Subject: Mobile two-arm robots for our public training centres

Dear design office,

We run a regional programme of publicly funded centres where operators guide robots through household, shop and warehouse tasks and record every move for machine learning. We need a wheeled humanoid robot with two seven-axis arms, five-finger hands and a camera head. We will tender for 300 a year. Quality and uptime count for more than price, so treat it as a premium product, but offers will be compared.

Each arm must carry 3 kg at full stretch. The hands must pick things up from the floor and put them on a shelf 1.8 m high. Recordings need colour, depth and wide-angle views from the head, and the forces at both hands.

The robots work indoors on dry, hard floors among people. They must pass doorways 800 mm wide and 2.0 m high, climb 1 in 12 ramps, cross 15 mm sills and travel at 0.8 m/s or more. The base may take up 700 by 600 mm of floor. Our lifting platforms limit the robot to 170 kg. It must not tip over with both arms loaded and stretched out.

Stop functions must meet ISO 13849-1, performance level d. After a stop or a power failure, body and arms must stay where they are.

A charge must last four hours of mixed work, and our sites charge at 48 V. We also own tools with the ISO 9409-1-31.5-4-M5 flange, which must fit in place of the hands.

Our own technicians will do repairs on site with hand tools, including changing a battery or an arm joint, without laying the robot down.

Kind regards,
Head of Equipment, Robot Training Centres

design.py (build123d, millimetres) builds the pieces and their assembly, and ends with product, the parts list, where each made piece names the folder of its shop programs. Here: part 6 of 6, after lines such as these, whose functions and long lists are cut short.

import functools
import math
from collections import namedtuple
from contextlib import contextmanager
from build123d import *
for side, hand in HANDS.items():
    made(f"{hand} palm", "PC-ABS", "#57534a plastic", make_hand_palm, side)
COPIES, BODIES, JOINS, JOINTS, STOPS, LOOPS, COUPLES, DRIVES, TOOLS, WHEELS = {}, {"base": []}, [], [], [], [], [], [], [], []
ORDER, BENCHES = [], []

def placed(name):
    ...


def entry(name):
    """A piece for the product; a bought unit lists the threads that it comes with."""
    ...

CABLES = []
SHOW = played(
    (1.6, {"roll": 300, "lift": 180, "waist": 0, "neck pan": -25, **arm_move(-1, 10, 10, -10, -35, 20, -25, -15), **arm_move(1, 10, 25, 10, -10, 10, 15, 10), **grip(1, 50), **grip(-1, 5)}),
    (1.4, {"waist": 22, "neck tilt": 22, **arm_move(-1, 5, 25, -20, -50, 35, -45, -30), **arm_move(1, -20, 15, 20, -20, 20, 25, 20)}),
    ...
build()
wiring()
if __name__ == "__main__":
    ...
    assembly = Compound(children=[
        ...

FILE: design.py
        *placed("Outer ring 6803"),  # Outer ring 6803
        *placed("Shield 20"),  # Shield 20
        *placed("Lip seal 20"),  # Lip seal 20
        *placed("Brake 20"),  # Brake 20
        *placed("Brake disc 20"),  # Brake disc 20
        *placed("Motor encoder ring 20"),  # Motor encoder ring 20
        *placed("Circular spline 20"),  # Circular spline 20
        *placed("Flexspline 20"),  # Flexspline 20
        *placed("Wave generator 20"),  # Wave generator 20
        *placed("Cable tube 20"),  # Cable tube 20
        *placed("Dowel 4x8"),  # Dowel 4x8
        *placed("Cap screw M2x25"),  # Cap screw M2x25
        *placed("Output encoder ring 20"),  # Output encoder ring 20
        *placed("Joint drive 20"),  # Joint drive 20
        *placed("Cap screw M2.5x20"),  # Cap screw M2.5x20
        *placed("Onward plug 5"),  # Onward plug 5
        *placed("Shoulder barrel link"),  # Shoulder barrel link
        *placed("Shoulder barrel shell"),  # Shoulder barrel shell
        *placed("Button screw M2.5x6"),  # Button screw M2.5x6
        *placed("Neck post"),  # Neck post
        *placed("Pan servo"),  # Pan servo
        *placed("Pan horn"),  # Pan horn
        *placed("Cap screw M4x60"),  # Cap screw M4x60
        *placed("Front waist shell"),  # Front waist shell
        *placed("Front chest shell"),  # Front chest shell
        *placed("Front collar"),  # Front collar
        *placed("Chest window"),  # Chest window
        *placed("Rear waist shell"),  # Rear waist shell
        *placed("Rear chest shell"),  # Rear chest shell
        *placed("Rear collar"),  # Rear collar
        *placed("Pilot sleeve"),  # Pilot sleeve
        *placed("Dowel 4x12"),  # Dowel 4x12
        *placed("Cap screw M5x14"),  # Cap screw M5x14
        *placed("Cowl"),  # Cowl
        *placed("Cowl sleeve"),  # Cowl sleeve
        *placed("Yoke"),  # Yoke
        *placed("Yoke bush"),  # Yoke bush
        *placed("Tilt servo"),  # Tilt servo
        *placed("Tilt horns"),  # Tilt horns
        *placed("Cap screw M3x6"),  # Cap screw M3x6
        *placed("Helmet"),  # Helmet
        *placed("Head plate"),  # Head plate
        *placed("Head bush"),  # Head bush
        *placed("USB hub"),  # USB hub
        *placed("Front fisheye"),  # Front fisheye
        *placed("Cap screw M2x5"),  # Cap screw M2x5
        *placed("Side fisheye"),  # Side fisheye
        *placed("Camera spacer"),  # Camera spacer
        *placed("Camera bracket"),  # Camera bracket
        *placed("Head camera"),  # Head camera
        *placed("Visor"),  # Visor
        *placed("Face ring"),  # Face ring
        *placed("Tapping screw 2.2x13"),  # Tapping screw 2.2x13
        *placed("Shoulder saddle"),  # Shoulder saddle
        *placed("Shoulder fork link"),  # Shoulder fork link
        *placed("Housing 17"),  # Housing 17
        *placed("Wave washer 17"),  # Wave washer 17
        *placed("Stator 17"),  # Stator 17
        *placed("Rotor shaft 17"),  # Rotor shaft 17
        *placed("Magnet ring 17"),  # Magnet ring 17
        *placed("Tube seal 17"),  # Tube seal 17
        *placed("Tube bush 17"),  # Tube bush 17
        *placed("Inner ring 6802"),  # Inner ring 6802
        *placed("Outer ring 6802"),  # Outer ring 6802
        *placed("Shield 17"),  # Shield 17
        *placed("Lip seal 17"),  # Lip seal 17
        *placed("Brake 17"),  # Brake 17
        *placed("Brake disc 17"),  # Brake disc 17
        *placed("Motor encoder ring 17"),  # Motor encoder ring 17
        *placed("Circular spline 17"),  # Circular spline 17
        *placed("Flexspline 17"),  # Flexspline 17
        *placed("Wave generator 17"),  # Wave generator 17
        *placed("Cable tube 17"),  # Cable tube 17
        *placed("Dowel 3x8"),  # Dowel 3x8
        *placed("Output encoder ring 17"),  # Output encoder ring 17
        *placed("Joint drive 17"),  # Joint drive 17
        *placed("Onward plug 4"),  # Onward plug 4
        *placed("Drive plug 4"),  # Drive plug 4
        *placed("Shoulder fork shell"),  # Shoulder fork shell
        *placed("Button screw M2.5x5"),  # Button screw M2.5x5
        *placed("Upper arm barrel link"),  # Upper arm barrel link
        *placed("Cap screw M4x14"),  # Cap screw M4x14
        *placed("Upper arm barrel shell"),  # Upper arm barrel shell
        *placed("Elbow saddle"),  # Elbow saddle
        *placed("Elbow fork link"),  # Elbow fork link
        *placed("Housing 14"),  # Housing 14
        *placed("Wave washer 14"),  # Wave washer 14
        *placed("Stator 14"),  # Stator 14
        *placed("Rotor shaft 14"),  # Rotor shaft 14
        *placed("Magnet ring 14"),  # Magnet ring 14
        *placed("Tube seal 14"),  # Tube seal 14
        *placed("Tube bush 14"),  # Tube bush 14
        *placed("Inner ring 6801"),  # Inner ring 6801
        *placed("Outer ring 6801"),  # Outer ring 6801
        *placed("Shield 14"),  # Shield 14
        *placed("Lip seal 14"),  # Lip seal 14
        *placed("Brake 14"),  # Brake 14
        *placed("Brake disc 14"),  # Brake disc 14
        *placed("Motor encoder ring 14"),  # Motor encoder ring 14
        *placed("Circular spline 14"),  # Circular spline 14
        *placed("Flexspline 14"),  # Flexspline 14
        *placed("Wave generator 14"),  # Wave generator 14
        *placed("Cable tube 14"),  # Cable tube 14
        *placed("Cap screw M2x20"),  # Cap screw M2x20
        *placed("Output encoder ring 14"),  # Output encoder ring 14
        *placed("Joint drive 14"),  # Joint drive 14
        *placed("Cap screw M2.5x18"),  # Cap screw M2.5x18
        *placed("Onward plug 3"),  # Onward plug 3
        *placed("Cap screw M3x28"),  # Cap screw M3x28
        *placed("Drive plug 3"),  # Drive plug 3
        *placed("Elbow fork shell"),  # Elbow fork shell
        *placed("Forearm barrel link"),  # Forearm barrel link
        *placed("Cap screw M3x12"),  # Cap screw M3x12
        *placed("Forearm barrel shell"),  # Forearm barrel shell
        *placed("Wrist saddle"),  # Wrist saddle
        *placed("Wrist fork link"),  # Wrist fork link
        *placed("Wrist fork shell"),  # Wrist fork shell
        *placed("Force sensor"),  # Force sensor
        *placed("Wrist sleeve"),  # Wrist sleeve
        *placed("Wrist plug"),  # Wrist plug
        *placed("Wrist button"),  # Wrist button
        *placed("Set screw M3x5"),  # Set screw M3x5
        *placed("Dowel 5x10"),  # Dowel 5x10
        *placed("Hand collar"),  # Hand collar
        *placed("Palm plate"),  # Palm plate
        *placed("Palm bush"),  # Palm bush
        *placed("Knuckle"),  # Knuckle
        *placed("Link pin"),  # Link pin
        *placed("Fingertip"),  # Fingertip
        *placed("Finger link"),  # Finger link
        *placed("Phalanx"),  # Phalanx
        *placed("Joint pin"),  # Joint pin
        *placed("Finger servo"),  # Finger servo
        *placed("Finger rod"),  # Finger rod
        *placed("Push link"),  # Push link
        *placed("Rod pin"),  # Rod pin
        *placed("Crank pin"),  # Crank pin
        *placed("Finger pad"),  # Finger pad
        *placed("Tip pad"),  # Tip pad
        *placed("Cap screw M2x6"),  # Cap screw M2x6
        *placed("Swing servo"),  # Swing servo
        *placed("Swing shaft"),  # Swing shaft
        *placed("Thumb base"),  # Thumb base
        *placed("Set screw M2x3"),  # Set screw M2x3
        *placed("Bend servo"),  # Bend servo
        *placed("Bend shaft"),  # Bend shaft
        *placed("Thumb tip"),  # Thumb tip
        *placed("Hand controller"),  # Hand controller
        *placed("Hand back"),  # Hand back
        *placed("Right palm"),  # Right palm
        *placed("Tapping screw 2.2x9.5"),  # Tapping screw 2.2x9.5
        *placed("Palm pad"),  # Palm pad
        *placed("Left palm"),  # Left palm
    ])

    product = {
        "name": "Wheeled two-arm robot",
        "yearly": 300,
        "pieces": {name: entry(name) for name in COPIES},
        "bodies": BODIES,
        "joins": JOINS,  # every screw in metal, and each axle nut, is set with thread locker
        "joints": JOINTS,
        "stops": STOPS,
        "loops": LOOPS,
        "couples": COUPLES,
        "drives": DRIVES,
        "tools": TOOLS,
        # The controller drives over sills at 0.5 m/s at most. It allows full speed, ramps and sills only with the torso low and the arms drawn in.
        # An arm sets down any pinched load over 0.5 kg.
        "rolls": {"along": [1, 0, 0], "wheels": WHEELS},
        # Rails: battery 48 V 40 Ah, by its socket and 10 mm2 cores through the power board's 80 A fuse; 58 A flow with every axis at rated torque and speed.
        #   The main switch in the service panel turns the battery's output off and on; its two charging ports (inlet, dock) are dead until a charger answers.
        #   The switched bus lies behind two contactors in series. For 0.5 s before the second one closes, a force-guided relay precharges it through 22 ohms.
        #   It feeds the wheels (7 A) through 20 A, the lift (3.3 A) through 15 A, and the torso (44 A) through 50 A and two cores of 6 mm2.
        #   Right converter, 24 V 10 A: safety relay and lidar. Left converter, 24 V 10 A: base controller, and by the fused supply terminal
        #   computer, network switch and both arm controllers. Both lie before the contactors, behind 7.5 A each.
        #   The chest board passes 48 V through plug-in fuses to each arm (19 A, fuse 20 A), the waist (15 A) and the chest's converter (7.5 A).
        #   That gives 24 V 10 A for both neck servos (25 W each, 50 at peak), both hands (24 W each) and the USB hub (12 W), each on a fuse of its own.
        # Hub motors with encoders and brakes: wheel drive, one 6 mm cable each, into the axle.
        # Lift motor with encoder and brake: lift drive, 6 mm cable through the frame's web; both limit switches: its inputs, 3 mm.
        #   Brake and encoder on the ball screw: lift drive, 3 mm; it closes this brake when the two encoders disagree.
        # Waist and arm motors, brakes and both encoders: each module's ring drive, by three phase leads and a 1.5 mm brake lead.
        #   Each arm controller has its own CAN bus (2.5 mm); both run through the drag chain and the waist's hollow shaft to the chest board.
        #   From there 48 V and CAN are chained through the arm's hollow shafts: 5 mm and 20 A to the shoulder, 4 mm and 10 A to the elbow, 3 mm and 5 A beyond.
        # Hand controller, force sensor and wrist buttons: 24 V and CAN from the chest board, by the cable outside the arm, the last hollow shaft and the wrist's plug.
        #   Finger and thumb servos: hand controller, two 1 mm leads each (data rides on the supply).
        # Neck servos: chest board, 3 mm. Head cameras: 5 V from the USB hub. Hub: 24 V from the chest board, 2.5 mm; data by a 2 mm fibre, whose plug
        #   passes the pan servo and the waist, through the drag chain to the computer.
        # Sonars and light strips: base controller, chained 3 mm. Lidar: network switch. Base camera, screen, service panel's USB sockets, fan: computer.
        # Stop button (5 mm) and both bumpers (3 mm): two channels each, to the safety relay. One channel drops the first contactor, the other the second
        #   and the precharge relay; all brakes then close, and the computer stays on. The service panel's reset works only if the mirror contacts of all three are closed.
        # Brake release: while its button in the service panel is held, 24 V reach the switched bus through a fuse and a diode. Under 36 V the drives
        #   cannot drive; the axis chosen on the screen opens its brake, with its motor shorted as a damper.
        "cables": CABLES,
        "order": ORDER,
        "show": SHOW,
        "spec": {"grams": 150000, "volts": 48, "watts": 450, "run_hours": 4},
    }
